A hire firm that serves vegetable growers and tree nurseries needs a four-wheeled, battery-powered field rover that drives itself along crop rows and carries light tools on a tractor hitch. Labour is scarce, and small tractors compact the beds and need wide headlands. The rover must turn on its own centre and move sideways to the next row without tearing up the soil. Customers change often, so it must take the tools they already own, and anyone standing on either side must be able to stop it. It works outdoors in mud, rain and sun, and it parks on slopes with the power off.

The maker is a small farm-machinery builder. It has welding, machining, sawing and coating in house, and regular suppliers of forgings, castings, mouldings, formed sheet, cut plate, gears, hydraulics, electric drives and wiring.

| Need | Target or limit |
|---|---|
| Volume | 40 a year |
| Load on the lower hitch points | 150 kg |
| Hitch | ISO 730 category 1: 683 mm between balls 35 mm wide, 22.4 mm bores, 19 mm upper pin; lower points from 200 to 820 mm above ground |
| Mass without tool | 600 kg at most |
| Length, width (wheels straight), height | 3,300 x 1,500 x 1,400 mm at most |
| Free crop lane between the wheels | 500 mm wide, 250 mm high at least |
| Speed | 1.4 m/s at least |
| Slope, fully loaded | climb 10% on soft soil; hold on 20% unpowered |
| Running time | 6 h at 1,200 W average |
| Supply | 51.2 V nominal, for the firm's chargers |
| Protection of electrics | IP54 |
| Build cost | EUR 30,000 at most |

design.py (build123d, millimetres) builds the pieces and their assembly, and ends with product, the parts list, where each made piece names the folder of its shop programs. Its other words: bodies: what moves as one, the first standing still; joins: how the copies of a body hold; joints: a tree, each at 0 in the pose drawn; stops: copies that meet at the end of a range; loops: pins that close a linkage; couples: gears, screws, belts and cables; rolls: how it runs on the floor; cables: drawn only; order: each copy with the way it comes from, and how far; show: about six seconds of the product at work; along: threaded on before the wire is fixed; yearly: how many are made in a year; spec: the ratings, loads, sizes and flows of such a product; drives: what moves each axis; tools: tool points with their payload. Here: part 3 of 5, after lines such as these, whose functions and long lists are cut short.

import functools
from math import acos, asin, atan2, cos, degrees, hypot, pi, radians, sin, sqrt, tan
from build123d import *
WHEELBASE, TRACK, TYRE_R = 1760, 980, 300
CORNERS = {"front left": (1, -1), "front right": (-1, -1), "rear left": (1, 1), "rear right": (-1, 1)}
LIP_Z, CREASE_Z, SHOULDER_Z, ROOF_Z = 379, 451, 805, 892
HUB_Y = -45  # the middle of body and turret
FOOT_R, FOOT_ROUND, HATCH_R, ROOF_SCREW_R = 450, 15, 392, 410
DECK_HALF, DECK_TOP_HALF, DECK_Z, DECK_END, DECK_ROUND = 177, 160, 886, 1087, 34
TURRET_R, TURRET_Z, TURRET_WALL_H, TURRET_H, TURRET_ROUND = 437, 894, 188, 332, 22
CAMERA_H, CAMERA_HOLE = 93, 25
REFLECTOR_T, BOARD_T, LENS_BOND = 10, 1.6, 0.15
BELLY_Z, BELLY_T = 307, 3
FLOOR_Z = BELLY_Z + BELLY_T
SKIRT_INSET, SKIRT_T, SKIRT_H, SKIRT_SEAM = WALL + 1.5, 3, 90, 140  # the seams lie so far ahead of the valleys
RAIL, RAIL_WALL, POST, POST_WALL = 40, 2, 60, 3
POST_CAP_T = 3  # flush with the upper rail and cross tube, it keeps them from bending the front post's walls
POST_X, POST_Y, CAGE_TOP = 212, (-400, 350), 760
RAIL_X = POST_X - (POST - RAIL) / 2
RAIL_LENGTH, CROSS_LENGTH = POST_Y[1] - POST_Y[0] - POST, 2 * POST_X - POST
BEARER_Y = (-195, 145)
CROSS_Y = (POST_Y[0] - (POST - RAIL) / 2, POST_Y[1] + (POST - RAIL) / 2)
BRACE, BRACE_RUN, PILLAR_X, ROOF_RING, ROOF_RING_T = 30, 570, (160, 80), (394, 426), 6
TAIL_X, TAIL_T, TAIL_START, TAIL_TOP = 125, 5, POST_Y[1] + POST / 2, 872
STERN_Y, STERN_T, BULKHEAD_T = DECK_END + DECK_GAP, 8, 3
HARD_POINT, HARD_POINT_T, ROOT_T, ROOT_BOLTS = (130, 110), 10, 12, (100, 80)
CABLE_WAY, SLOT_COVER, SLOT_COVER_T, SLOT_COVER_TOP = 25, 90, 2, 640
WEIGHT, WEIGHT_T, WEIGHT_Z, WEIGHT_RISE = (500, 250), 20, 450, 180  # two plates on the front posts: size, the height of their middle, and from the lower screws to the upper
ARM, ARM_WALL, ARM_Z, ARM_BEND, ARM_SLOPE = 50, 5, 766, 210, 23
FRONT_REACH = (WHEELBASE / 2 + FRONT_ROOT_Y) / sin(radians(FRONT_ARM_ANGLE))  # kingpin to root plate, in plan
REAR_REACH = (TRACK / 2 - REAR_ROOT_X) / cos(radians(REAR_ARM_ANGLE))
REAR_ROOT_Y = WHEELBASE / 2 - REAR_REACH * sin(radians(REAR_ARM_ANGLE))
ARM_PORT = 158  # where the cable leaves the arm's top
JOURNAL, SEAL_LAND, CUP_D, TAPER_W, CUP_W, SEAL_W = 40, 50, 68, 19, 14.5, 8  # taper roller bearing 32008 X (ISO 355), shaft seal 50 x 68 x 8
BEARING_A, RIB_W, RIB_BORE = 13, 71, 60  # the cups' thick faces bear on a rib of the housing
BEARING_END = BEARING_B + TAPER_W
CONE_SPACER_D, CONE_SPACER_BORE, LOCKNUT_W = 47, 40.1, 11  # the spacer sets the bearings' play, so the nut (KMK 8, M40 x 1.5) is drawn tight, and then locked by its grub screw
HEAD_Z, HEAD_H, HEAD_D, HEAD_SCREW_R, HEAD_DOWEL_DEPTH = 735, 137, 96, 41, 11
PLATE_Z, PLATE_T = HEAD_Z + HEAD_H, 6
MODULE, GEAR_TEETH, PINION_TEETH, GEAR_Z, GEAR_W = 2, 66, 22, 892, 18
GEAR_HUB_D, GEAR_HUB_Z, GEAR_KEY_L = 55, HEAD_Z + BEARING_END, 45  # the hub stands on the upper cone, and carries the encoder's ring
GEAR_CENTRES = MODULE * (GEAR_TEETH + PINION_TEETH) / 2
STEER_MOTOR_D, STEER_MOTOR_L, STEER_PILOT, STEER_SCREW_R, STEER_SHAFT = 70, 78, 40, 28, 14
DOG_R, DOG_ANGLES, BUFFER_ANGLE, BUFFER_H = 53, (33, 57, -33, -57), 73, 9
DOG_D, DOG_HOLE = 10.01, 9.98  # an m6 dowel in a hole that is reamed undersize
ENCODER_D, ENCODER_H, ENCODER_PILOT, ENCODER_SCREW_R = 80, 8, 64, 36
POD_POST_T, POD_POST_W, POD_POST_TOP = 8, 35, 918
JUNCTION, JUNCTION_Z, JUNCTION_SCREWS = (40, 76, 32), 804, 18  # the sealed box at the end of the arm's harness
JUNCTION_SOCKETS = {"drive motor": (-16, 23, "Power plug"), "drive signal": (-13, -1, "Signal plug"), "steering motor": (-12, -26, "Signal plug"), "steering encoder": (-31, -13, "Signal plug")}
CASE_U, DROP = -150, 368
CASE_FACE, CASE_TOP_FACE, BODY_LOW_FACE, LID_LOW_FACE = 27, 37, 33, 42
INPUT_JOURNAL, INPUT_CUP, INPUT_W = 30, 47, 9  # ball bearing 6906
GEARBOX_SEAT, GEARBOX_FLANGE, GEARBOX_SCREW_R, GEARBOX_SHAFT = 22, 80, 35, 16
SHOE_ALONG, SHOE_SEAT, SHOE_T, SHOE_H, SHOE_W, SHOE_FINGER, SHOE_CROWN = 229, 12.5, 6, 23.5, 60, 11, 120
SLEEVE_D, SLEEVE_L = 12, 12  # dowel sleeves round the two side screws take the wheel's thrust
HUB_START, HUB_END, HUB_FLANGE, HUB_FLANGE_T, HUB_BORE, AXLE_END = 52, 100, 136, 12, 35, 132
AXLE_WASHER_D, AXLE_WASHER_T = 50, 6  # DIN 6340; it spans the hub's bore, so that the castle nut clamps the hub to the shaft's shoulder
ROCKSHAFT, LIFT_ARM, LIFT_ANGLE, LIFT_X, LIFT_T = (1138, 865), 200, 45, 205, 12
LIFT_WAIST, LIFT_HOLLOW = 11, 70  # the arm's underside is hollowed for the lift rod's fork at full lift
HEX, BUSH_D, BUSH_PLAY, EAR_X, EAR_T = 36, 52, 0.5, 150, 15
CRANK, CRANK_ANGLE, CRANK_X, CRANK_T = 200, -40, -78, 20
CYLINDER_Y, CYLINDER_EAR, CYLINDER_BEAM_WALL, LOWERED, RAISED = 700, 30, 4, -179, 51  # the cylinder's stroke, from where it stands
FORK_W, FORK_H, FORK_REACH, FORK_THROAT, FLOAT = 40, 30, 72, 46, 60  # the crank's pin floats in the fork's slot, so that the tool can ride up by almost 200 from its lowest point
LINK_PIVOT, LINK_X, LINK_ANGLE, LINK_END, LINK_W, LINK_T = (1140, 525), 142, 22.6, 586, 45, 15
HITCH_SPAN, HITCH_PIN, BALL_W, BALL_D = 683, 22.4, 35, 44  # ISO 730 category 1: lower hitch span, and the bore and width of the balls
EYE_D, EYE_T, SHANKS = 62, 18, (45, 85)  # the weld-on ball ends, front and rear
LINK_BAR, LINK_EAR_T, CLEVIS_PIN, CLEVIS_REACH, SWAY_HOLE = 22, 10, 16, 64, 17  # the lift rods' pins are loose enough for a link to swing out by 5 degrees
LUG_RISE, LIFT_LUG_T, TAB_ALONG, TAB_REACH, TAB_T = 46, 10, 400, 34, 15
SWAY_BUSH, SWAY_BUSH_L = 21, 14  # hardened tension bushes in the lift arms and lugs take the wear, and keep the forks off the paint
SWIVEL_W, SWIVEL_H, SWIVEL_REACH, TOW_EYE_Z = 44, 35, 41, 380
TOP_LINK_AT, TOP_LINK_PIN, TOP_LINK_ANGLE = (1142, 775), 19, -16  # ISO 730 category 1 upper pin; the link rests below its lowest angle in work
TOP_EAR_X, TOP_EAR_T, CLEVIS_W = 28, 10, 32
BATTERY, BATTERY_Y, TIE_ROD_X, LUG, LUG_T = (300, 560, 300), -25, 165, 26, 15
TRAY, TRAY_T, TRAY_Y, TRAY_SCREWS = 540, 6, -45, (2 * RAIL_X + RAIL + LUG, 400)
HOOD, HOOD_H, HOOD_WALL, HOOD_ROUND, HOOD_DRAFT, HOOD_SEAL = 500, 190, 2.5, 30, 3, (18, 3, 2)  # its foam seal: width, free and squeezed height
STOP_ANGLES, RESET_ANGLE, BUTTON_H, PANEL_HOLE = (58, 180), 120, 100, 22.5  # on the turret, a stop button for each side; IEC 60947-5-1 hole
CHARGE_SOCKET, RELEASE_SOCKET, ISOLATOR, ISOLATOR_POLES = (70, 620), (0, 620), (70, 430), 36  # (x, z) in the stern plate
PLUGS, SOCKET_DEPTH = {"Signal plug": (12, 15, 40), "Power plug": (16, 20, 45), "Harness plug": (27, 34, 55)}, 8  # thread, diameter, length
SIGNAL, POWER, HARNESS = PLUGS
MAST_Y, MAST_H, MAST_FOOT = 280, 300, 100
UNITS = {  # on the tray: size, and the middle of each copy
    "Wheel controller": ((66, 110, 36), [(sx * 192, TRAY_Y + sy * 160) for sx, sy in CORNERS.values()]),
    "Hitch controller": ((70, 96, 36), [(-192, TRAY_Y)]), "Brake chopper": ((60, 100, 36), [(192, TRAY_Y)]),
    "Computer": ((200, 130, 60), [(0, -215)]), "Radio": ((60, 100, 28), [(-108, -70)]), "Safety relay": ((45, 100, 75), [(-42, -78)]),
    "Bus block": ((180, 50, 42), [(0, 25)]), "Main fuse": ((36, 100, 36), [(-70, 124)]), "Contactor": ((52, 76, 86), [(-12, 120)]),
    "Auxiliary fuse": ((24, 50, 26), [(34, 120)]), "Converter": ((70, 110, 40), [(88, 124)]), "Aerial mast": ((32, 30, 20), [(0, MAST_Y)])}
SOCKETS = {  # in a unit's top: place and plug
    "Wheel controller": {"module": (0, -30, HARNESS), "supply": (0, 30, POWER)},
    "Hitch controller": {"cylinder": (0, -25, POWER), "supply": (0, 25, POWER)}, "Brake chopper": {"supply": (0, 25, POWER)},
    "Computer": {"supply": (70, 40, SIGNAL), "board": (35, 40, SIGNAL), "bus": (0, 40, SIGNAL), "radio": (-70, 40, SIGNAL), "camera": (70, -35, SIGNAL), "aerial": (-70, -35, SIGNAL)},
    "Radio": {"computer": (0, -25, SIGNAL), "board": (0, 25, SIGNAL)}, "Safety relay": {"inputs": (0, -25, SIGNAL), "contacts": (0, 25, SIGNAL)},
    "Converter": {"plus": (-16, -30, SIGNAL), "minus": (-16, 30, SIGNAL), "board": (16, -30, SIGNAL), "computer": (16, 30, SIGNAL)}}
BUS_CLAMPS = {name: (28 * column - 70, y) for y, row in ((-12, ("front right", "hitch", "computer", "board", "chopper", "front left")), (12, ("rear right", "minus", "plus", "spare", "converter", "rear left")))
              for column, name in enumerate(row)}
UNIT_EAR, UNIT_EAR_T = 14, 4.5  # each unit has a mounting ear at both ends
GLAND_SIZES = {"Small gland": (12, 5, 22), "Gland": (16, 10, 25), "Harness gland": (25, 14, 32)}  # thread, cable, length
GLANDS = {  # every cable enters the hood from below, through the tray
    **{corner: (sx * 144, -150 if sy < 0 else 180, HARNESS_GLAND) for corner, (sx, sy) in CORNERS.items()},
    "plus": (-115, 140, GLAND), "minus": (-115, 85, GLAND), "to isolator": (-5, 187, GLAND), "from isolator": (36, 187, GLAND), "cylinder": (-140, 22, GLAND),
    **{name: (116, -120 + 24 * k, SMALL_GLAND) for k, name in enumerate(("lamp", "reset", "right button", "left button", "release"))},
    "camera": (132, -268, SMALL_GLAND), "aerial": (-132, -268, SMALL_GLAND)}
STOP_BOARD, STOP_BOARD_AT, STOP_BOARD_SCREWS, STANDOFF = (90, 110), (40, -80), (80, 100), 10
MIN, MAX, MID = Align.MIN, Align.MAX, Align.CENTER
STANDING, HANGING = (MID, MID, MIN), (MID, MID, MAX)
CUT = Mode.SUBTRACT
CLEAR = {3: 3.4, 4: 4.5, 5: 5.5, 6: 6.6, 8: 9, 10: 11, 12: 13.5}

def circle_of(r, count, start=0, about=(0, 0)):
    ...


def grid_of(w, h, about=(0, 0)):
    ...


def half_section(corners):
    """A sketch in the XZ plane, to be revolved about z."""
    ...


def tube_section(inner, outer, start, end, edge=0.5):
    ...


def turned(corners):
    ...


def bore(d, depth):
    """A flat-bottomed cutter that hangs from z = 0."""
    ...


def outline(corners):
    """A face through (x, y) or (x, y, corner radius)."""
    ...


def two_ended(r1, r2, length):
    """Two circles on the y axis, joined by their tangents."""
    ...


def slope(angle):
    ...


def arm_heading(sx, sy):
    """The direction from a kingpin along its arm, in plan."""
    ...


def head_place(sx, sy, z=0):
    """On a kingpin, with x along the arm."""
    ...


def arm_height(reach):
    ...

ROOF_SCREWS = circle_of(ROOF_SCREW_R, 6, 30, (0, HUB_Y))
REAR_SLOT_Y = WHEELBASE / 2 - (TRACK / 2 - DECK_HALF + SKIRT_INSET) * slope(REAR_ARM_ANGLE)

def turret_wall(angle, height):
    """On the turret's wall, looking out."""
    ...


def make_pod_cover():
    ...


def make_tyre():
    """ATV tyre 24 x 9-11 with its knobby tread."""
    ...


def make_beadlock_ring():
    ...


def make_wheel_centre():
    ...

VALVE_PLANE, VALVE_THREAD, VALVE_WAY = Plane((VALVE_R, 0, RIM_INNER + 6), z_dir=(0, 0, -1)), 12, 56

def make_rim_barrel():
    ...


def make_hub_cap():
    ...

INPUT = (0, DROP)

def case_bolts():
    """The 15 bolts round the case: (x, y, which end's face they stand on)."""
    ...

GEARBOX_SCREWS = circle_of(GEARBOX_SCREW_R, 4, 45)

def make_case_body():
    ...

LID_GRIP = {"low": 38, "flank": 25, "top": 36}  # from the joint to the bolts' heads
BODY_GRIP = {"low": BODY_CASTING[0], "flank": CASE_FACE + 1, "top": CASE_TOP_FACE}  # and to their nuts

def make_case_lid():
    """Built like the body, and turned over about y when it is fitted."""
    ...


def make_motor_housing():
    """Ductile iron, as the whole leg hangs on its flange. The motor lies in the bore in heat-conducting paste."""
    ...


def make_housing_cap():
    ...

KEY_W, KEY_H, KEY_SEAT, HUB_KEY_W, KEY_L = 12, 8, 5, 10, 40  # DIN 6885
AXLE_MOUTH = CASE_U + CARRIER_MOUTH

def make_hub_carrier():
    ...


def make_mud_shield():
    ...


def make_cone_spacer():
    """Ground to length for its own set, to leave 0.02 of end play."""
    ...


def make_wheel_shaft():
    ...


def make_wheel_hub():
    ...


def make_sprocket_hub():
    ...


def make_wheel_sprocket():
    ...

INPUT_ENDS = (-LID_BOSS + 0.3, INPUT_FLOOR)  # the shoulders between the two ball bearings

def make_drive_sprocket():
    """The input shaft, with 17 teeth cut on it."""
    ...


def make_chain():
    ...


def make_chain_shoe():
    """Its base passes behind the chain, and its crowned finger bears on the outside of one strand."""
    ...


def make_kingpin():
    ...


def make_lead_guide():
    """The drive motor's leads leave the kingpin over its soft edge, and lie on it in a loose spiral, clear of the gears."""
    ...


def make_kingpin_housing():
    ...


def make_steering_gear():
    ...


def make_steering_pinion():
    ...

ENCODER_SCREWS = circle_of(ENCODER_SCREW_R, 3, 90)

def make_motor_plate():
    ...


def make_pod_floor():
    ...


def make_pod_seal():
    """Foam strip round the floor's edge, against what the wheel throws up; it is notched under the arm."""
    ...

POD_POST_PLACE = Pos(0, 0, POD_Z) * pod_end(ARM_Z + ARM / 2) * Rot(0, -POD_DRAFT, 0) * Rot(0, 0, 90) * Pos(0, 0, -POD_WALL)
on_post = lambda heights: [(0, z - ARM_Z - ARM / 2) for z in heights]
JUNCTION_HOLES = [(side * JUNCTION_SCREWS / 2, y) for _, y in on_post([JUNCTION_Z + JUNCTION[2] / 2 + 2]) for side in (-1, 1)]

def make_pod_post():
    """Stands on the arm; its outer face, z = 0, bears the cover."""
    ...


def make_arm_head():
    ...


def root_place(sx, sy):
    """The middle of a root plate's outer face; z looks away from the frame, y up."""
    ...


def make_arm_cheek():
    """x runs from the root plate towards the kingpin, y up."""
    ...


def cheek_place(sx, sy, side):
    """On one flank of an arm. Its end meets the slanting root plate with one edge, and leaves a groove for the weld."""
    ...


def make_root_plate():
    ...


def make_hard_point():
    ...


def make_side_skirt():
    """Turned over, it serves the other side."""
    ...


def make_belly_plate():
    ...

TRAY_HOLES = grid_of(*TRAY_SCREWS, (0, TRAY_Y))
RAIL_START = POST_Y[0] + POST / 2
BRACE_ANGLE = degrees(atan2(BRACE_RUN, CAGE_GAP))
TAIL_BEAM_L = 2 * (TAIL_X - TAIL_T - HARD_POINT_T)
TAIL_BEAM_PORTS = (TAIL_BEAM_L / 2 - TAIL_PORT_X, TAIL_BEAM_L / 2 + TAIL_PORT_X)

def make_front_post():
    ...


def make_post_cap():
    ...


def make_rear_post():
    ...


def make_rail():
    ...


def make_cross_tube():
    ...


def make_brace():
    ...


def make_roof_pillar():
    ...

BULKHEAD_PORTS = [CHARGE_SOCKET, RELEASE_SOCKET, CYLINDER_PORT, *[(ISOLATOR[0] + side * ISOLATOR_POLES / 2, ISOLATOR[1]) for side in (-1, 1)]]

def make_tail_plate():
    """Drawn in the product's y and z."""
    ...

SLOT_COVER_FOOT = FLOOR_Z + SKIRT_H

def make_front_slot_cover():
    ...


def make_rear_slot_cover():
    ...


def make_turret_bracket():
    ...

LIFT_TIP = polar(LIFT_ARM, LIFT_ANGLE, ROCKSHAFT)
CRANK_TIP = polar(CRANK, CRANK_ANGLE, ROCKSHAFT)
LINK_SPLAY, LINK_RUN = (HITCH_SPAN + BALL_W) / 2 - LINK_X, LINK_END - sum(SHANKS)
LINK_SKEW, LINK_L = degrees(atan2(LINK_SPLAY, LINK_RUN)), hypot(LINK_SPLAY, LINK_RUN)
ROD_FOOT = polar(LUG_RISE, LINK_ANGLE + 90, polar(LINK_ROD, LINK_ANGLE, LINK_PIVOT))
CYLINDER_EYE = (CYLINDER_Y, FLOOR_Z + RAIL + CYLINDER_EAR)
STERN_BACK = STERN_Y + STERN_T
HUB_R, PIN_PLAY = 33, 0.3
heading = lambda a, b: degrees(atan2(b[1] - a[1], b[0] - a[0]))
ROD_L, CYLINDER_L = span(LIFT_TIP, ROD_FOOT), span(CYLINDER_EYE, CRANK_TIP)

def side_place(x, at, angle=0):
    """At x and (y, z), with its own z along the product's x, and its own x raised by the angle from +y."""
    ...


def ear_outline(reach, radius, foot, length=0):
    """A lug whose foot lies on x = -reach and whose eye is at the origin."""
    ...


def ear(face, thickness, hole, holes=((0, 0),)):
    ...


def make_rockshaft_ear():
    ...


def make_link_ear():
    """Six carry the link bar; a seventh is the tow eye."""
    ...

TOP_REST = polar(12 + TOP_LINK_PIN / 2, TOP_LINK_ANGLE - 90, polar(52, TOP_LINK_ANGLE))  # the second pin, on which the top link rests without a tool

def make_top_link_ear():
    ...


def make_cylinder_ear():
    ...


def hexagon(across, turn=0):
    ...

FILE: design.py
BUSH_START, BUSH_COLLAR = EAR_X - EAR_T / 2 - 1, EAR_X + EAR_T / 2 + 0.8
BUSH_SECTION = [(HEX / 2 - 0.5, 0), ((BUSH_D - BUSH_PLAY) / 2, 0, 1), ((BUSH_D - BUSH_PLAY) / 2, BUSH_COLLAR - BUSH_START), (29, BUSH_COLLAR - BUSH_START, 0.5),
                (29, LIFT_X - LIFT_T / 2 - BUSH_START, 1), (HEX / 2 - 0.5, LIFT_X - LIFT_T / 2 - BUSH_START)]
HEX_PLAY = 0.35


def make_rockshaft_bush():
    with BuildPart() as bush:
        revolve(half_section(BUSH_SECTION), Axis.Z)
        extrude(hexagon(HEX + HEX_PLAY), 80, both=True, mode=CUT)
    return bush.part


def lever(length, tip_r, thickness, turn, hole):
    with BuildPart() as arm:
        with BuildSketch(Plane.XY.offset(-thickness / 2)):
            add(Rot(0, 0, -90) * two_ended(HUB_R, tip_r, length))
            add(hexagon(HEX + HEX_PLAY, turn), mode=CUT)
            with Locations((length, 0)):
                Circle(hole / 2, mode=CUT)
        extrude(amount=thickness)
    return arm.part


def make_lift_arm():
    with BuildPart() as arm:
        add(lever(LIFT_ARM, 27, LIFT_T, 0, SWAY_BUSH))
        with Locations((LIFT_ARM - CLEVIS_REACH - 6, -LIFT_WAIST - LIFT_HOLLOW)):
            Cylinder(LIFT_HOLLOW, LIFT_T, mode=CUT)
    return arm.part


CRANK_HEX = (LIFT_ANGLE - CRANK_ANGLE) % 60
CRANK_SCREW = Rot(0, 0, CRANK_HEX + 90) * Pos(HUB_R, 0, 0) * Rot(0, 90, 0)


def make_crank():
    with BuildPart() as crank:
        add(lever(CRANK, 22, CRANK_T, CRANK_HEX, CLEVIS_PIN + PIN_PLAY))
        with Locations(CRANK_SCREW):
            Cylinder(4, 36, mode=CUT)
    return crank.part


def make_end_washer():
    with BuildPart() as washer:
        Cylinder(26, 5, align=STANDING)
        Hole(CLEAR[12] / 2)
    return washer.part


FORK_END, FORK_GAP = FLOAT + 20, CRANK_T + 1


def float_slot():
    """The crank's pin rests at the origin."""
    with BuildSketch() as slot:
        with Locations((FLOAT / 2, 0)):
            SlotCenterToCenter(FLOAT, CLEVIS_PIN + PIN_PLAY)
    return slot.face()


def fork_gap():
    return outline([(-FORK_THROAT, -FORK_GAP / 2, 6.5), (FORK_END + 20, -FORK_GAP / 2, 6.5), (FORK_END + 20, FORK_GAP / 2, 6.5), (-FORK_THROAT, FORK_GAP / 2, 6.5)])


def make_float_fork():
    """Screwed onto the cylinder's rod. It pushes the crank up, but can't pull it down."""
    with BuildPart() as fork:
        with Locations((-FORK_REACH, 0)):
            Box(FORK_REACH + FORK_END, FORK_H, FORK_W, align=(MIN, MID, MID))
        extrude(float_slot(), FORK_W, both=True, mode=CUT)
        extrude(Plane.XZ * fork_gap(), FORK_H, both=True, mode=CUT)
        with Locations(Plane.YZ.offset(1 - FORK_THROAT)):
            add(bore(16, FORK_REACH), mode=CUT)
    return fork.part


LINK_EARS = (SWIVEL_W + LINK_EAR_T / 2 + 1, LINK_X - (BALL_W + LINK_EAR_T) / 2 - 1, LINK_X + (BALL_W + LINK_EAR_T) / 2 + 1)
LINK_OUTER = LINK_EARS[-1] + LINK_EAR_T / 2 + 0.3  # the washers seat on the bar, so that the nuts can't draw the ears together
LINK_BAR_SECTION = [(0, -LINK_OUTER - 26)] + [(r, side * z, *edge) for side in (-1, 1) for r, z, *edge in
                    [(8, LINK_OUTER + 26, 1.5), (8, LINK_OUTER), (LINK_BAR / 2, LINK_OUTER, 1)][::-side]] + [(0, LINK_OUTER + 26)]


def make_link_bar():
    with BuildPart() as bar:
        revolve(half_section(LINK_BAR_SECTION), Axis.Z)
    return bar.part


def make_lower_link():
    """Flat bar on edge, along x. Its mitred ends are butt-welded to the two ball ends."""
    lean = LINK_T / 2 * slope(LINK_SKEW)
    with BuildPart() as link:
        extrude(Plane.XZ * outline([(-lean, -LINK_T / 2), (LINK_L - lean, -LINK_T / 2), (LINK_L + lean, LINK_T / 2), (lean, LINK_T / 2)]), LINK_W / 2, both=True)
    return link.part


def make_lift_lug():
    return ear(ear_outline(LUG_RISE - LINK_W / 2, 18, 50), LIFT_LUG_T, SWAY_BUSH)


def make_stabiliser_tab():
    return ear(ear_outline(TAB_REACH - LINK_T / 2, 18, 70), TAB_T, CLEVIS_PIN + PIN_PLAY)


SWIVEL_END = SWIVEL_REACH + 16


def make_swivel():
    """Turns on the link bar, along z; a stabiliser's fork turns on its tongue."""
    with BuildPart() as swivel:
        Box(SWIVEL_H, SWIVEL_H, SWIVEL_W)
        Box(SWIVEL_END, TAB_T, SWIVEL_W, align=(MIN, MID, MID))
        Hole(HITCH_PIN / 2)
        with Locations((SWIVEL_REACH, 0)):
            Cylinder((CLEVIS_PIN + PIN_PLAY) / 2, SWIVEL_H, rotation=(90, 0, 0), mode=CUT)
    return swivel.part


# In a link's own frame x runs from its front ball to the rear, and z outward.
LINK_BAR_PLACE = Pos(SHANKS[0], 0, 0) * Rot(0, -LINK_SKEW, 0)
TAB_PLACE = LINK_BAR_PLACE * Plane((TAB_ALONG, 0, -TAB_REACH), x_dir=(0, 0, -1), z_dir=(0, 1, 0)).location
SWIVEL_PLACE = Pos(0, 0, SWIVEL_W / 2 + 0.3 - LINK_X)
STABILISER_START = (SWIVEL_PLACE * Pos(SWIVEL_REACH, 0, 0)).position
STABILISER_PLACE = Plane(STABILISER_START, x_dir=TAB_PLACE.position - STABILISER_START, z_dir=(0, 1, 0)).location
STABILISER_L = (TAB_PLACE.position - STABILISER_START).length


ROD_THREAD = 40
LIFT_ROD_L = round(ROD_L - 2 * CLEVIS_REACH - 8)
LIFT_ROD_SECTION = [(0, 0), (8, 0, 1.5), (8, LIFT_ROD_L, 1.5), (0, LIFT_ROD_L)]


def make_lift_rod():
    with BuildPart() as tie:
        revolve(half_section(LIFT_ROD_SECTION), Axis.Z)
    return tie.part


CLIP_GROOVE, CLIP_GAP, CLIP_W = 12, 0.3, 1.35  # DIN 6799, 12


def pin_section(d, grip, head=(26, 5), nose=0):
    """A headed pin whose head bears on z = 0. Its end is 16 across and grooved for a clip; with a nose, it runs on in a taper."""
    near, far, end, r = -grip - CLIP_GAP, -grip - CLIP_GAP - CLIP_W, -grip - 6, CLEVIS_PIN / 2
    tip = [(0, end - nose), (r / 2, end - nose, 1), (r, end)] if nose else [(0, end), (r, end, 1)]
    return [*tip, (r, far), (CLIP_GROOVE / 2, far), (CLIP_GROOVE / 2, near), (d / 2, near), (d / 2, 0), (head[0] / 2, 0, 0.5), (head[0] / 2, head[1], 1), (0, head[1])]


TOP_GRIP = 2 * TOP_EAR_X + TOP_EAR_T
LIFT_PIN_SECTION, TOP_PIN_SECTION = pin_section(CLEVIS_PIN, CLEVIS_W, (48, 10), 36), pin_section(TOP_LINK_PIN, TOP_GRIP, (28, 5))


def make_lift_arm_pin():
    with BuildPart() as pin:
        revolve(half_section(LIFT_PIN_SECTION), Axis.Z)
    return pin.part


def make_top_link_pin():
    with BuildPart() as pin:
        revolve(half_section(TOP_PIN_SECTION), Axis.Z)
    return pin.part


# ---------------------------------------------------------------- battery hold-down, tray and boards

BATTERY_Z, CLAMP_T = FLOOR_Z + RAIL, 6


def make_tapped_lug():
    with BuildPart() as lug:
        Box(LUG, LUG, LUG_T, align=STANDING)
        Hole(4)
    return lug.part


def make_battery_clamp():
    with BuildPart() as clamp:
        with BuildSketch():
            RectangleRounded(2 * TIE_ROD_X + 28, 36, 6)
            with GridLocations(2 * TIE_ROD_X, 0, 2, 1):
                Circle(CLEAR[8] / 2, mode=CUT)
        extrude(amount=CLAMP_T)
    return clamp.part


WEIGHT_HOLES = grid_of(2 * POST_X, WEIGHT_RISE)


def make_front_weight():
    """Drawn in the product's x and z. Two of them keep the front wheels loaded when a heavy tool is lifted."""
    with BuildPart() as weight:
        with BuildSketch():
            RectangleRounded(*WEIGHT, 12)
            with Locations(WEIGHT_HOLES):
                Circle(CLEAR[8] / 2, mode=CUT)
        extrude(amount=WEIGHT_T)
    return weight.part


def unit_screws(name):
    """The holes in a unit's two ears, about its middle."""
    w, h, _ = UNITS[name][0]
    return [(side * (w + UNIT_EAR) / 2, 0) if w > h else (0, side * (h + UNIT_EAR) / 2) for side in (-1, 1)]


UNIT_HOLES = [(at[0] + x, at[1] + y) for name, (_, middles) in UNITS.items() for at in middles for x, y in unit_screws(name)]
BOARD_HOLES = grid_of(*STOP_BOARD_SCREWS, STOP_BOARD_AT)
HOOD_SCREW_AT, HOOD_HOLE = (TRAY + HOOD) / 4, 6.6  # wide, as the hood grows more than the tray when it warms
HOOD_SCREWS = [at for along in (-165, 0, 165) for side in (-HOOD_SCREW_AT, HOOD_SCREW_AT) for at in ((along, side), (side, along))]  # about the hood's middle
HOOD_HOLES = [(x, y + TRAY_Y) for x, y in HOOD_SCREWS]
GLAND_HOLES = [(d, [at[:2] for at in GLANDS.values() if at[2] == kind]) for kind, (d, *_) in GLAND_SIZES.items()]


def make_tray():
    """The hood's floor, and the heat sink of what stands on it."""
    with BuildPart() as tray:
        with BuildSketch():
            with Locations((0, TRAY_Y)):
                RectangleRounded(TRAY, TRAY, 3)
            with Locations((0, MAST_Y + 25)):
                RectangleRounded(MAST_FOOT, 120, 15, align=(MID, MAX))
            for d, points in ((CLEAR[8], TRAY_HOLES), (5, UNIT_HOLES + HOOD_HOLES), (3, BOARD_HOLES), (12, [(0, MAST_Y)]), *GLAND_HOLES):
                with Locations(points):
                    Circle(d / 2, mode=CUT)
        extrude(amount=TRAY_T)
    return tray.part


def hood_body(wall=0, below=0):
    with BuildPart() as body:
        for z in (-below, HOOD_H - wall):
            inset = wall + z * slope(HOOD_DRAFT)
            with BuildSketch(Plane.XY.offset(z)):
                RectangleRounded(HOOD - 2 * inset, HOOD - 2 * inset, HOOD_ROUND - inset)
        loft(ruled=True)
        fillet(body.edges().group_by(Axis.Z)[-1], 15 - wall)
    return body.part


def make_hood():
    with BuildPart() as hood:
        add(hood_body())
        Box(TRAY, TRAY, HOOD_WALL, align=STANDING)
        fillet(hood.faces().filter_by(Plane.XY).sort_by(Axis.Z)[1].inner_wires()[0].edges(), HOOD_WALL)
        add(hood_body(HOOD_WALL, 5), mode=CUT)
        with Locations(HOOD_SCREWS):
            Cylinder(HOOD_HOLE / 2, 4 * HOOD_WALL, mode=CUT)
    return hood.part


def make_stop_board():
    with BuildPart() as board:
        with BuildSketch():
            RectangleRounded(*STOP_BOARD, 3)
            with GridLocations(*STOP_BOARD_SCREWS, 2, 2):
                Circle(1.6, mode=CUT)
        extrude(amount=BOARD_T)
    return board.part


# ---------------------------------------------------------------- bought parts

def socket(across, top, depth):
    return Solid.extrude(Pos(0, 0, top) * hexagon(across), (0, 0, -depth))


def shank(d, length):
    tip = min(0.12 * d, 0.6)
    return [(0, -length), (d / 2, -length, tip), (d / 2, 0)]


def cap_screw(d, length):
    """ISO 4762"""
    head, key = {3: (5.5, 2.5), 4: (7, 3), 5: (8.5, 4), 6: (10, 5), 8: (13, 6)}[d]
    return turned([*shank(d, length), (head / 2, 0), (head / 2, d, 0.09 * d), (0, d)]).cut(socket(key, d, 0.55 * d))


def button_screw(d, length):
    """ISO 7380"""
    head, key = {4: (7.6, 2.5), 5: (9.5, 3), 6: (10.5, 4)}[d]
    return turned([*shank(d, length), (head / 2, 0), (head / 2, 0.08 * d), (0.45 * head, 0.22 * d), (key * 0.62, 0.55 * d), (0, 0.55 * d)]).cut(socket(key, 0.55 * d, 0.33 * d))


def sunk_screw(d, length):
    """ISO 10642"""
    return turned([*shank(d, length)[:2], (d / 2, -0.62 * d), (1.12 * d, 0), (0, 0)]).cut(socket(0.6 * d, 0, 0.44 * d))


def hex_head(across, height):
    corner = across / sqrt(3) + 0.01
    return Solid.extrude(hexagon(across), (0, 0, height)) & turned([(0, 0), (across / 2 - 0.01, 0), (corner, 0.06 * across), (corner, height - 0.06 * across), (across / 2 - 0.01, height), (0, height)])


def hex_bolt(d, length):
    """ISO 4017"""
    return hex_head(1.5 * d, 0.625 * d).fuse(turned([*shank(d, length), (0, 0)]))


def lock_nut(d):
    """ISO 7040"""
    across, height = {8: (13, 6.8), 16: (24, 14.8)}[d]
    return hex_head(across, height).fuse(turned([(0, height), (0.47 * across, height), (0.4 * across, height + 0.3 * d), (0, height + 0.3 * d)])).cut(Pos(0, 0, 30) * bore(d, 40))


def ring(inner, outer, height, start=0):
    return turned([(inner / 2, start), (outer / 2, start), (outer / 2, start + height), (inner / 2, start + height)])


def rod(d, length, start=0, edge=0.6):
    return turned([(0, start), (d / 2, start, edge), (d / 2, start + length, edge), (0, start + length)])


def block(w, h, d, at=(0, 0, 0), edge=0):
    """Stands on at."""
    solid = Solid.make_box(w, h, d, Plane(Vector(at) - Vector(w / 2, h / 2, 0)))
    return solid.fillet(edge, solid.edges().filter_by(Axis.Z)) if edge else solid


def taper_bearing():
    """32008 X: the cone with its rollers and cage, whose thick face is z = 0, and the narrower cup, whose thick face is z = 19."""
    thin = TAPER_W - CUP_W
    return (turned([(JOURNAL / 2, 0, 1), (27.5, 0), (27.5, 1.5), (32, 2.5), (32, thin), (28.8, TAPER_W - 1.6), (24, TAPER_W - 1.6), (24, TAPER_W), (JOURNAL / 2, TAPER_W, 0.3)]),
            turned([(32.1, thin), (CUP_D / 2, thin, 0.3), (CUP_D / 2, TAPER_W, 1), (28.45, TAPER_W)]))


def shaft_seal():
    return turned([(SEAL_LAND / 2 + 1, 0), (CUP_D / 2, 0), (CUP_D / 2, SEAL_W, 0.5), (CUP_D / 2 - 2, SEAL_W), (CUP_D / 2 - 2, 2), (SEAL_LAND / 2 + 3, 2), (SEAL_LAND / 2 + 2.5, 7), (SEAL_LAND / 2, 6), (SEAL_LAND / 2, 5.5)])


def slotted_nut():
    """SKF KMK 8: its grub screw presses a threaded insert onto the shaft."""
    slots = [Rot(0, 0, a) * block(5, 6, LOCKNUT_W + 2, (29, 0, -1)) for a in range(0, 360, 90)]
    grub = Rot(0, 0, 45) * Pos(0, 0, LOCKNUT_W / 2 + 1) * Rot(0, 90, 0)
    return turned([(JOURNAL / 2, 0), (25, 0), (29, 2), (29, LOCKNUT_W, 0.5), (JOURNAL / 2, LOCKNUT_W)]).cut(*slots, grub * Pos(0, 0, 30) * bore(5, 2), grub * socket(2.5, 28, 2))

def parallel_key(width, length):
    with BuildPart() as key:
        with BuildSketch(Plane.XY.offset(-KEY_SEAT)):
            SlotOverall(length, width)
        extrude(amount=KEY_H)
    return key.part


def castle_nut():
    """DIN 935 M20 x 1.5"""
    return hex_head(30, 16).fuse(ring(20, 28, 7, 15)).cut(Pos(0, 0, 25) * bore(20, 30), *[Rot(0, 0, a) * block(40, 4.5, 8, (0, 0, 16)) for a in (0, 60, 120)])


def wheel_nut():
    return hex_head(27, 23).fuse(rod(30, 5, 22, 1)).cut(Pos(0, 0, 21) * bore(10, 22))


def grooved_pin(d, grip):
    return turned(pin_section(d, grip))


def e_clip():
    return ring(CLIP_GROOVE, 23, 1.3).cut(block(20, 10.5, 2, (10, 0, -0.5)))


def clevis():
    """DIN 71752 G16 x 64: the pin lies along z, the thread runs to +x."""
    fork = Solid.extrude(Pos(0, 0, -16) * outline([(-19, -16, 10), (CLEVIS_REACH + 8, -16), (CLEVIS_REACH + 8, 16), (-19, 16, 10)]), (0, 0, 32))
    neck = Pos(CLEVIS_REACH + 8, 0, 0) * Rot(0, 90, 0)
    return fork.fuse(neck * rod(26, 25, -1)).cut(block(2 * CLEVIS_REACH, 40, 16, (0, 0, -8)), Pos(0, 0, 20) * bore(CLEVIS_PIN + 0.1, 40), neck * Pos(0, 0, 25) * bore(16, 34))


STROKE, ROD_END = RAISED - LOWERED, CYLINDER_L - FORK_REACH
CYLINDER_SOCKET = Plane((59, 99, 0), z_dir=(0, 1, 0)).location


def hitch_cylinder():
    """Electric cylinder along x from its rear eye: the case with its motor, and the rod with its M16 stud."""
    along, mouth, length = Rot(0, 90, 0), ROD_END + LOWERED - 15, STROKE + 90
    case = block(44, 32, 23, (4, 0, -11.5), 8).fuse(block(70, 130, 66, (59, 34, -33), 14), along * rod(52, mouth - 90, 90, 2), Pos(0, 66, 0) * along * rod(60, 150, 90))
    case = case.cut(Pos(0, 0, 20) * bore(CLEVIS_PIN + 0.1, 40), along * Pos(0, 0, mouth + 1) * bore(30.1, length - 9), CYLINDER_SOCKET * bore(PLUGS[POWER][0], SOCKET_DEPTH))
    return case, (along * rod(30, length, ROD_END - length)).fuse(along * rod(16, 23, ROD_END - 1))


def ball_end(shank_l):
    """A weld-on eye, whose shank runs to +x, hollowed for its ball."""
    eye = rod(EYE_D, EYE_T, -EYE_T / 2, 2).fuse(block(shank_l, LINK_W, EYE_T, (shank_l / 2, 0, -EYE_T / 2)))
    return eye.cut(Solid.make_sphere(BALL_D / 2 + 0.05))


def hitch_ball():
    return Solid.make_sphere(BALL_D / 2) & ring(HITCH_PIN, BALL_D + 2, BALL_W, -BALL_W / 2)


def stabiliser():
    """Turnbuckle along x, with a fork and a lock nut at each end; their bolts lie along z."""
    along, half = Rot(0, 90, 0), STABILISER_L / 2
    jaw = Solid.extrude(Pos(0, 0, -16) * outline([(-19, -16, 14), (52, -16, 6), (52, 16, 6), (-19, 16, 14)]), (0, 0, CLEVIS_W)).cut(block(80, 40, 16, (0, 0, -8)), Pos(0, 0, 20) * bore(CLEVIS_PIN + PIN_PLAY, 40))
    barrel = [(8, 50), (8, half - 90), (15, half - 90, 2)]
    screw = along * turned([(0, 50), *barrel, *[(r, STABILISER_L - z, *edge) for r, z, *edge in barrel[::-1]], (0, STABILISER_L - 50)])
    for end in (Location(), Pos(STABILISER_L, 0, 0) * Rot(0, 0, 180)):
        screw = screw.fuse(end * jaw).fuse(end * along * Pos(0, 0, half - 98) * hex_head(24, 10))
    return screw


def top_link():
    """Turnbuckle with two ball ends, along x."""
    along, length = Rot(0, 90, 0), 480
    eyes = [Pos(x, 0, 0) * turned([(0, -22), (14, -22), (17, -10), (26, -10, 3), (26, 10, 3), (17, 10), (14, 22), (0, 22)]) for x in (0, length)]
    shaft = along * turned([(0, 12), (9, 12), (9, 28), (12, 32), (12, 100), (18, 110), (18, length - 110), (12, length - 100), (12, length - 32), (9, length - 28), (9, length - 12), (0, length - 12)])
    return shaft.fuse(*eyes).cut(*[Pos(x, 0, 30) * bore(TOP_LINK_PIN + PIN_PLAY, 60) for x in (0, length)])


DRIVE_STACK = (GEARBOX_SEAT - CASE_TOP_FACE, 41, 151, 173, 182)  # along the motor housing: gearbox, motor, brake, encoder, end
MOTOR_TOP = TYRE_R + DROP + 30  # its flying leads leave it here, under the kingpin's bore


def drive_unit():
    """The gearmotor's parts: gearbox, its output, stator, rotor, brake, encoder."""
    flange, motor, brake, encoder, end = DRIVE_STACK
    r = GEARBOX_SHAFT / 2
    gearbox = turned([(r + 0.05, flange), (GEARBOX_FLANGE / 2 - 0.03, flange, 0.5), (GEARBOX_FLANGE / 2 - 0.03, flange + 6), (30, flange + 6), (30, motor), (5.05, motor), (5.05, 32), (23, 32), (23, 2), (r + 0.05, 2)])
    gearbox = gearbox.cut(*[Pos(x, y, flange + 6) * bore(CLEAR[5], 6) for x, y in GEARBOX_SCREWS])
    output = turned([(0, flange - 34), (r, flange - 34, 0.6), (r, 2.05), (22.5, 2.05), (22.5, 31.95), (5.5, 31.95), (5.5, 18), (0, 18)]).fuse(block(5, 5, 26, (r - 0.5, 0, flange - 31)))
    stator = turned([(5.05, motor), (30, motor), (30, brake), (5.05, brake), (5.05, brake - 12), (18.5, brake - 12), (18.5, motor + 12), (5.05, motor + 12)])
    rotor = turned([(0, 19), (5, 19), (5, motor + 12.05), (18, motor + 12.05), (18, brake - 12.05), (5, brake - 12.05), (5, end - 2), (0, end - 2)])
    return gearbox, output, stator, rotor, ring(10.1, 58, encoder - brake, brake), ring(10.1, 48, end - encoder, encoder)


def round_plug(name):
    """A keyed plug, screwed into its socket from z = 0; the lead leaves at its top."""
    d, across, length = PLUGS[name]
    return turned([*shank(d, SOCKET_DEPTH - 1), (across / 2, 0), (across / 2, 0.6 * length, 1), (0.38 * across, 0.65 * length), (0.38 * across, length, 1), (0, length)])


def sockets(table, top):
    """The holes of the sockets in a unit's top."""
    return [Pos(x, y, top) * bore(PLUGS[kind][0], SOCKET_DEPTH) for x, y, kind in table.values()]


def steering_unit():
    """A gearmotor that hangs under z = 0, and its keyed shaft."""
    top = GEAR_Z - 1 - PLATE_Z
    case = turned([(0, -STEER_MOTOR_L), (STEER_MOTOR_D / 2, -STEER_MOTOR_L, 2), (STEER_MOTOR_D / 2, 0, 0.5), (STEER_PILOT / 2 - 0.02, 0), (STEER_PILOT / 2 - 0.02, 5, 0.5), (9.05, 5), (9.05, -10), (12.05, -10), (12.05, -20.05), (0, -20.05)])
    shaft = turned([(0, -20), (12, -20), (12, -10.05), (9, -10.05), (9, top), (STEER_SHAFT / 2, top), (STEER_SHAFT / 2, top + GEAR_W + 1.5, 0.5), (0, top + GEAR_W + 1.5)])
    return (case.cut(*[Pos(x, y) * bore(5, 12) for x, y in circle_of(STEER_SCREW_R, 4, 45)]),
            shaft.fuse(block(5, 5, GEAR_W, (STEER_SHAFT / 2 - 0.5, 0, top + 0.5))).cut(Pos(0, 0, top + GEAR_W + 1.5) * bore(5, 13)))


def finned_box(w, h, d):
    fins = [block(3, h + 2, 7, (x, 0, d - 6)) for x in range(12 - w // 2, w // 2 - 8, 8)]
    return block(w, h, d, edge=4).cut(*fins)


def tray_unit(name):
    (w, h, d), table = UNITS[name][0], SOCKETS.get(name, {})
    studs = lambda points: [Pos(x, y) * rod(8, 14, d - 1) for x, y in points]
    shape = {
        "Main fuse": lambda: block(w, h, d, edge=6).fuse(*studs([(0, -32), (0, 32)])),
        "Auxiliary fuse": lambda: block(w, h, d, edge=4),
        "Safety relay": lambda: block(w, h, d, edge=4),
        "Contactor": lambda: block(w, h, 14, edge=4).fuse(rod(48, 50, 10), block(w, h - 12, d - 56, (0, 0, 56), 6), *studs([(0, -18), (0, 18)])),
        "Bus block": lambda: block(w, h, d, edge=5).fuse(*[block(14, 16, 9, (x, y, d - 1)) for x, y in BUS_CLAMPS.values()]),
        "Aerial mast": lambda: rod(h, d).fuse(rod(25, MAST_H, 1), Pos(0, 0, MAST_H) * turned([(0, 0), (60, 0), (60, 14), (50, 32), (28, 46), (0, 50)])),
    }.get(name, lambda: finned_box(w, h, d).fuse(*[Pos(x, y) * rod(PLUGS[kind][1] + 2.5, 12, d - 12) for x, y, kind in table.values()]))()
    ears = block(w + 2 * UNIT_EAR * (w > h), h + 2 * UNIT_EAR * (w <= h), UNIT_EAR_T, edge=4)
    return shape.fuse(ears).cut(*sockets(table, d), *[Pos(x, y, UNIT_EAR_T) * bore(CLEAR[5], UNIT_EAR_T) for x, y in unit_screws(name)])


def gland(kind):
    """Screwed in from z = 0, with its seal; it is drawn closed on its cable."""
    d, lead, length = GLAND_SIZES[kind]
    r = 0.55 * d + 1.5
    body = turned([*shank(d, 8), (d / 2, 5.5), (r, 5.5), (r, length - 5), (d / 2, length), (0, length)])
    return hex_head(2 * r, 4.5).fuse(body).cut(Pos(0, 0, length) * bore(lead + 0.2, length + 8))


def hood_seal():
    width, height, _ = HOOD_SEAL
    strip = block(2 * HOOD_SCREW_AT + width, 2 * HOOD_SCREW_AT + width, height).cut(block(2 * HOOD_SCREW_AT - width, 2 * HOOD_SCREW_AT - width, height))
    return strip.cut(*[Pos(x, y, height) * bore(CLEAR[5], height) for x, y in HOOD_SCREWS])


def battery():
    w, h, d = BATTERY
    handles = [block(110, 12, 10, (0, y, d - 1), 4) for y in (-90, 90)]
    return block(w, h, d, edge=6).fuse(*handles, *[Pos(x, h / 2 - 40) * rod(28, 16, d - 1) for x in (-100, -50, 60)])


def camera():
    """Outside: a conical bezel round the lens. Inside: the threaded barrel."""
    return turned([(0, -50), (12, -50, 1), (12, 0), (27, 0), (27, 3), (24, 9), (17, 15), (15, 15), (14, 18), (10, 18), (9, 14), (5, 15.5), (0, 16)])


def stop_button():
    return turned([(0, -30), (11, -30, 1), (11, 0), (15, 0), (15, 8), (8, 10), (8, 18), (20, 18, 1), (20, 26), (15, 31), (0, 33)])


BLOCK_AT, BLOCK_END = -18, -51


def contact_block():
    """Screwed onto a stop button's stem, behind the wall."""
    return block(30, 40, BLOCK_AT - BLOCK_END, (0, 0, BLOCK_END), 3).cut(Pos(0, 0, BLOCK_AT) * bore(22, 13))


def panel_fitting(height):
    """A reset button or a capped socket for a 22.5 hole."""
    return turned([(0, -30), (11, -30, 1), (11, 0), (14.5, 0), (14.5, 4), (12, 5), (12, height, 1.5), (0, height)])


def panel_nut(d, across, height):
    return hex_head(across, height).cut(Pos(0, 0, height) * bore(d, height))


def charge_socket():
    return turned([(0, -34), (19.5, -34, 1), (19.5, 0), (26, 0), (26, 4), (22, 5), (22, 22, 2), (0, 22)])


def isolator():
    """Its body lies behind the panel, under z = 0; the key stands out of the threaded neck."""
    return block(64, 64, 50, (0, 0, -50), 8).fuse(rod(22, 19, -1), block(19, 8, 26, (0, 0, 17), 3), *[Pos(x, 0) * rod(10, 14, -63) for x in (-ISOLATOR_POLES / 2, ISOLATOR_POLES / 2)])


def grommet():
    """Pushed into a cable hole, with its flange on z = 0."""
    return turned([(9, -7, 1), (CABLE_WAY / 2 + 0.4, -7, 1), (CABLE_WAY / 2 + 0.4, 0), (15.5, 0), (15.5, 2, 1), (9, 2, 1)])


def wheel_stud():
    return turned([(0, -4), (8, -4, 0.5), (8, 0), (5.25, 0), (5.25, HUB_FLANGE_T - 1), (5, HUB_FLANGE_T), (5, 39, 0.8), (0, 39)])


def tyre_valve():
    """A screw-in valve with its seal and cap."""
    return hex_head(13, 6).fuse(turned([*shank(10, 9), (3.8, 0), (3.8, 12), (4.8, 12), (4.8, 22, 1), (0, 22)]))


def screw_plug(dome=0):
    """DIN 908 M12 x 1.5; with a dome it is a breather."""
    plug = turned([*shank(12, 12), (8.5, 0), (8.5, 3 + dome, 0.5), (0, 3 + dome)])
    return plug.cut(socket(6, 3 + dome, 7))


def buffer():
    """A steel bush with a urethane tyre."""
    return ring(6.2, 18, BUFFER_H)


def ring_encoder():
    """Its fixed ring, with the pilot that centres it in the motor plate, and its turning ring."""
    fixed = ring(60.5, ENCODER_D, ENCODER_H).fuse(ring(60.5, ENCODER_PILOT - 0.05, 3, -3))
    return fixed.cut(*[Pos(x, y, ENCODER_H) * bore(CLEAR[3], ENCODER_H) for x, y in ENCODER_SCREWS]), ring(GEAR_HUB_D + 0.06, 59.5, ENCODER_H - 0.5, 0.5)


JUNCTION_THREADS = [Plane((0, x, y + ARM_Z + ARM / 2 - JUNCTION_Z), z_dir=(1, 0, 0)).location for x, y in JUNCTION_HOLES]


def junction_box():
    """Its back lies on x = 0; the harness enters from below."""
    return block(*JUNCTION, (-JUNCTION[0] / 2, 0, 0), 5).cut(*sockets(JUNCTION_SOCKETS, JUNCTION[2]), *[at * bore(5, 10) for at in JUNCTION_THREADS])


def standoff():
    return hex_head(5.5, STANDOFF).fuse(turned([*shank(3, 6), (0, 0)])).cut(Pos(0, 0, STANDOFF) * bore(3, 6))


# ---------------------------------------------------------------- places

FLIP, ALONG_X, UPRIGHT = Rot(180, 0, 0), Rot(0, 90, 0), Rot(0, -90, 0)


def each(frames, places):
    return [frame * place for frame in frames for place in places]


def raised(frames, z, turn=Location()):
    return [frame * Pos(0, 0, z) * turn for frame in frames]


def spots(points, z=0, turn=Location()):
    return [Pos(x, y, z) * turn for x, y in points]


LEGS = [Pos(sx * TRACK / 2, sy * WHEELBASE / 2, 0) * Rot(0, 0, 90 - 90 * sx) for sx, sy in CORNERS.values()]
AXLES = raised(LEGS, TYRE_R, Plane.YZ.location)
CASES = raised(AXLES, CASE_U)
INPUTS = each(CASES, [Pos(*INPUT)])
MOTORS = raised(INPUTS, CASE_TOP_FACE)
HEADS = [head_place(*corner) for corner in CORNERS.values()]
ROOTS = [root_place(*corner) for corner in CORNERS.values()]
HARD_POINTS = [root * Pos(0, 0, -ROOT_T - HARD_POINT_T - TAIL_T * (sy > 0)) for root, (_, sy) in zip(ROOTS, CORNERS.values())]
CHEEKS = [cheek_place(*corner, side) for corner in CORNERS.values() for side in (1, -1)]
BEARING_SETS = raised(HEADS, HEAD_Z) + raised(AXLES, AXLE_MOUTH, FLIP)
TAPERS = each(BEARING_SETS, [Pos(0, 0, BEARING_A), Pos(0, 0, BEARING_END) * FLIP])
BALL_BEARINGS = each(INPUTS, [Pos(0, 0, INPUT_ENDS[1]), Pos(0, 0, INPUT_ENDS[0] - INPUT_W)])
ARM_IN_LEG = [arm_heading(sx, sy) - 90 + 90 * sx for sx, sy in CORNERS.values()]
STEER_MOTORS = each(HEADS, [Pos(GEAR_CENTRES, 0, PLATE_Z)])
PINIONS = [motor * Rot(0, 0, 180 - 180 / PINION_TEETH + angle * GEAR_TEETH / PINION_TEETH) for motor, angle in zip(STEER_MOTORS, ARM_IN_LEG)]
PINION_TOP = GEAR_Z + GEAR_W + 1 - PLATE_Z
PLATES = raised(HEADS, PLATE_Z + PLATE_T)
POD_POSTS = each(HEADS, [POD_POST_PLACE])
JUNCTIONS = each(POD_POSTS, [Plane((*on_post([JUNCTION_Z])[0], -POD_POST_T), x_dir=(0, 0, 1), z_dir=(0, 1, 0)).location])
LONG_BOLTS, SHORT_BOLTS = ([Pos(-x, y, -LID_GRIP[end]) * FLIP for x, y, end in case_bolts() if (end == "flank") == short] for short in (False, True))
CASE_NUTS = [Pos(x, y, BODY_GRIP[end]) for x, y, end in case_bolts()]
SHOE_TOP = SHOE_SEAT - SHOE_T
RIMS = each(AXLES, [Rot(0, 0, 90)])
VALVES = each(RIMS, [VALVE_PLANE.location])

SIDES = (1, -1)
LOW_Z, HIGH_Z = FLOOR_Z + RAIL / 2, CAGE_TOP - RAIL / 2
CROSS_TUBES = [*[(y, LOW_Z) for y in (*CROSS_Y, *BEARER_Y)], *[(y, HIGH_Z) for y in CROSS_Y],
               *[(BATTERY_Y + end * ((BATTERY[1] + RAIL) / 2 + 2), LOW_Z + 15) for end in (-1, 1)]]  # the last two stand higher, and stop the battery fore and aft
TIE_RODS = [(side * TIE_ROD_X, y) for y in BEARER_Y for side in SIDES]
WEIGHT_LUGS = [Pos(x, POST_Y[0] - POST / 2, WEIGHT_Z + z) * Rot(90, 0, 0) for x, z in WEIGHT_HOLES]
WEIGHTS = [Pos(0, POST_Y[0] - POST / 2 - LUG_T - k * WEIGHT_T, WEIGHT_Z) * Rot(90, 0, 0) for k in (0, 1)]
BATTERY_TOP, TRAY_TOP = BATTERY_Z + BATTERY[2], CAGE_TOP + TRAY_T
TURRET = Pos(0, HUB_Y, TURRET_Z)
BRACKETS = [Pos(0, HUB_Y, ROOF_Z) * Rot(0, 0, 30 + 60 * k) * Pos(ROOF_SCREW_R, 0, 0) for k in range(len(ROOF_SCREWS))]
CAMERA_PLACE = TURRET * turret_wall(270, CAMERA_H)
STOP_BUTTONS, RESET_PLACE = [TURRET * turret_wall(angle, BUTTON_H) for angle in STOP_ANGLES], TURRET * turret_wall(RESET_ANGLE, BUTTON_H)
SOCKET_PLACE, RELEASE_PLACE = (Pos(x, STERN_BACK, z) * Rot(-90, 0, 0) for x, z in (CHARGE_SOCKET, RELEASE_SOCKET))
ISOLATOR_PLACE = Pos(ISOLATOR[0], STERN_Y, ISOLATOR[1]) * Rot(-90, 0, 0)
FRONT_PORT_Z, REAR_PORT_Z = arm_height(FRONT_REACH), arm_height(REAR_REACH)
GROMMETS = [*each(HEADS, [Pos(ARM_PORT, 0, ARM_Z + ARM / 2)]), *raised(ROOTS[2:], -ROOT_T),
            *[Pos(side * POST_X, POST_Y[0] + face * POST / 2, FRONT_PORT_Z) * Rot(-90 * face, 0, 0) for side in SIDES for face in SIDES],
            *[Pos(x - TAIL_BEAM_L / 2, REAR_ROOT_Y - POST / 2, REAR_PORT_Z) * Rot(90, 0, 0) for x in TAIL_BEAM_PORTS],
            *[Pos(x, REAR_ROOT_Y - BULKHEAD_T / 2, z) * Rot(90, 0, 0) for x, z in BULKHEAD_PORTS]]
REAR_SLOTS = [Plane((side * (DECK_HALF - SKIRT_INSET - 2.5), REAR_SLOT_Y, SLOT_COVER_FOOT), x_dir=(0, side, 0), z_dir=(side * (DECK_Z - LIP_Z), 0, DECK_HALF - DECK_TOP_HALF)).location for side in SIDES]
HOOD_PLACE = Pos(0, TRAY_Y, TRAY_TOP + HOOD_SEAL[2])
on_tray = lambda name: spots(UNITS[name][1], TRAY_TOP)
glands = lambda kind: spots([at[:2] for at in GLANDS.values() if at[2] == kind], CAGE_TOP, FLIP)

ROCKER = side_place(0, ROCKSHAFT, LIFT_ANGLE)
ROCKER_ENDS = [ROCKER, ROCKER * FLIP]
LINK_BAR_ENDS = [side_place(0, LINK_PIVOT), side_place(0, LINK_PIVOT) * FLIP]
CRANK_PLACE = side_place(CRANK_X, ROCKSHAFT, CRANK_ANGLE)
CYLINDER_PLACE = side_place(CRANK_X, CYLINDER_EYE, heading(CYLINDER_EYE, CRANK_TIP))
FORK_PLACE = CYLINDER_PLACE * Pos(CYLINDER_L, 0, 0)
LINKS = [side_place(side * LINK_X, LINK_PIVOT, LINK_ANGLE) * Rot(90 - 90 * side, 0, 0) for side in SIDES]
REAR_BALLS = each(LINKS, [Pos(LINK_END, 0, LINK_SPLAY) * Rot(0, 0, 180)])
STABILISERS = each(LINKS, [STABILISER_PLACE])
CLEVISES = [side_place(side * LIFT_X, a, heading(a, b)) for side in SIDES for a, b in ((LIFT_TIP, ROD_FOOT), (ROD_FOOT, LIFT_TIP))]
CLEVIS_PINS = raised(CLEVISES[:2], CLEVIS_W / 2) + raised(CLEVISES[2:], -CLEVIS_W / 2, FLIP)  # heads outward
STABILISER_BOLTS = [at * Pos(x, 0, 0) * Rot(90 - 90 * side, 0, 0) * Pos(0, 0, CLEVIS_W / 2) for at, side in zip(STABILISERS, SIDES) for x in (0, STABILISER_L)]  # heads up
CYLINDER_PINS = raised([CYLINDER_PLACE, FORK_PLACE], FORK_W / 2)
TOP_PINS = each([side_place(0, TOP_LINK_AT)], spots([(0, 0), TOP_REST], TOP_GRIP / 2))
CLIPS = [at for pins, grip in ((CLEVIS_PINS, CLEVIS_W), (CYLINDER_PINS, FORK_W), (TOP_PINS, TOP_GRIP)) for at in raised(pins, 0.03 - grip - CLIP_GAP - CLIP_W)]


def plugs_on(frames, table, top, kind):
    return each(frames, spots([at[:2] for at in table.values() if at[2] == kind], top))


POD_PLUGS = {kind: plugs_on(JUNCTIONS, JUNCTION_SOCKETS, JUNCTION[2], kind) for kind in PLUGS}
TRAY_PLUGS = {kind: [at for name, table in SOCKETS.items() for at in plugs_on(on_tray(name), table, UNITS[name][0][2], kind)] for kind in PLUGS}

if __name__ == "__main__":
    front_post, post_cap, rear_post, rail, cross_tube, brace = make_front_post(), make_post_cap(), make_rear_post(), make_rail(), make_cross_tube(), make_brace()
    pillar_tube, tail_plate, hard_point, side_skirt, tapped_lug, battery_clamp = make_roof_pillar(), make_tail_plate(), make_hard_point(), make_side_skirt(), make_tapped_lug(), make_battery_clamp()
    front_slot_cover, rear_slot_cover, turret_bracket, front_weight = make_front_slot_cover(), make_rear_slot_cover(), make_turret_bracket(), make_front_weight()
    root_plate, arm_head, kingpin_housing, pod_floor, pod_post, pod_cover = make_root_plate(), make_arm_head(), make_kingpin_housing(), make_pod_floor(), make_pod_post(), make_pod_cover()
    kingpin, cone_spacer, lead_guide, motor_plate, steering_gear, pinion = make_kingpin(), make_cone_spacer(), make_lead_guide(), make_motor_plate(), make_steering_gear(), make_steering_pinion()
    case_body, case_lid, motor_housing, housing_cap, hub_carrier, mud_shield = make_case_body(), make_case_lid(), make_motor_housing(), make_housing_cap(), make_hub_carrier(), make_mud_shield()
    wheel_shaft, sprocket_hub, wheel_sprocket, drive_sprocket, chain, shoe = make_wheel_shaft(), make_sprocket_hub(), make_wheel_sprocket(), make_drive_sprocket(), make_chain(), make_chain_shoe()
    wheel_hub, barrel, wheel_centre, beadlock_ring, hub_cap, tyre = make_wheel_hub(), make_rim_barrel(), make_wheel_centre(), make_beadlock_ring(), make_hub_cap(), make_tyre()
    rockshaft_ear, link_ear, top_link_ear, cylinder_ear = make_rockshaft_ear(), make_link_ear(), make_top_link_ear(), make_cylinder_ear()
    bush, lift_arm, end_washer, lift_rod = make_rockshaft_bush(), make_lift_arm(), make_end_washer(), make_lift_rod()
    lower_link, lift_lug, stabiliser_tab, swivel, arm_cheek = make_lower_link(), make_lift_lug(), make_stabiliser_tab(), make_swivel(), make_arm_cheek()
    front_eye, rear_eye, ball, turnbuckle = ball_end(SHANKS[0]), ball_end(SHANKS[1]), hitch_ball(), stabiliser()
    (cone, cup), (encoder, encoder_ring), (steering_motor, steering_shaft), (cylinder, ram) = taper_bearing(), ring_encoder(), steering_unit(), hitch_cylinder()
    gearbox, gearbox_output, stator, rotor, brake, motor_encoder = drive_unit()
    inner_ring, outer_ring, seal, locknut = ring(INPUT_JOURNAL, 38.4, INPUT_W), ring(38.5, INPUT_CUP, INPUT_W), shaft_seal(), slotted_nut()
    gear_key, sprocket_key, hub_key = parallel_key(KEY_W, GEAR_KEY_L), parallel_key(KEY_W, KEY_L), parallel_key(HUB_KEY_W, KEY_L)
    dowel, short_dowel, sleeve, dog, stop_buffer = rod(6, 20), rod(6, 16), turned(tube_section(8.4, SLEEVE_D, 0, SLEEVE_L)), rod(DOG_D, 30, edge=1), buffer()
    controller, junction, spacer_post, button, contacts, cable_bush = tray_unit("Wheel controller"), junction_box(), standoff(), stop_button(), contact_block(), grommet()
    (signal_plug, power_plug, harness_plug), (small_gland, cable_gland, harness_gland) = map(round_plug, PLUGS), map(gland, GLAND_SIZES)
    stud, lug_nut, axle_nut, cotter, valve, drain_plug, breather = wheel_stud(), wheel_nut(), castle_nut(), rod(4, 28, -14), tyre_valve(), screw_plug(), screw_plug(7)
    fork, clevis_pin, lift_pin, cylinder_pin = clevis(), grooved_pin(CLEVIS_PIN, CLEVIS_W), make_lift_arm_pin(), grooved_pin(CLEVIS_PIN, FORK_W)
    top_pin, clip, pod_seal, sway_bush = make_top_link_pin(), e_clip(), make_pod_seal(), ring(SWAY_HOLE, SWAY_BUSH + 0.1, SWAY_BUSH_L, -SWAY_BUSH_L / 2)
    m3x6, m3x12, m5x10, m5x12, m5x14, m5x16 = (cap_screw(*size) for size in ((3, 6), (3, 12), (5, 10), (5, 12), (5, 14), (5, 16)))
    m6x30, m6x60, m6x80, m8x16, m8x25, m8x35, m8x50 = (cap_screw(*size) for size in ((6, 30), (6, 60), (6, 80), (8, 16), (8, 25), (8, 35), (8, 50)))
    button_m4, button_m5, turret_screw, button_m6, ring_bolt = button_screw(4, 12), button_screw(5, 10), button_screw(5, 12), button_screw(6, 16), button_screw(6, 30)
    sunk_m3, sunk_m5, sunk_m6 = sunk_screw(3, 10), sunk_screw(5, 16), sunk_screw(6, 16)
    m12x30, m12x25, m16x55, tie_rod = hex_bolt(12, 30), hex_bolt(12, 25), hex_bolt(16, 55), rod(8, 320, -320)
    nut_m6, nut_m8, nut_m16, jam_nut, button_nut = panel_nut(6, 10, 5.2), lock_nut(8), lock_nut(16), panel_nut(16, 24, 8), panel_nut(22, 27, 5)

    washer_m5, wide_washer, washer_m12, washer_m16, axle_washer = ring(5.3, 10, 1), ring(5.3, 20, 1.5), ring(13, 24, 2.5), ring(17, 30, 3), ring(21, AXLE_WASHER_D, AXLE_WASHER_T)

    assembly = Compound(children=[
        Pos(0, 0, BELLY_Z) * make_belly_plate(),  # Belly plate-1
        *[Pos(side * POST_X, POST_Y[0], FLOOR_Z) * UPRIGHT * front_post for side in SIDES],  # Front post
        *[Pos(side * POST_X, POST_Y[0], CAGE_TOP - POST_CAP_T) * post_cap for side in SIDES],  # Post cap
        *[Pos(side * POST_X, POST_Y[1], FLOOR_Z) * UPRIGHT * rear_post for side in SIDES],  # Rear post
        *[Pos(side * RAIL_X, RAIL_START, z) * Rot(0, 0, 90) * rail for z in (LOW_Z, HIGH_Z) for side in SIDES],  # Rail
        *[Pos(-CROSS_LENGTH / 2, y, z) * cross_tube for y, z in CROSS_TUBES],  # Cross tube
        *[Pos(side * RAIL_X, BATTERY_Y - BRACE_RUN / 2, BATTERY_Z) * Rot(0, 0, 90) * Rot(0, BRACE_ANGLE - 90, 0) * brace for side in SIDES],  # Brace
        *[Pos(side * x, y, CAGE_TOP) * UPRIGHT * pillar_tube for x, y in zip(PILLAR_X, CROSS_Y) for side in SIDES],  # Roof pillar
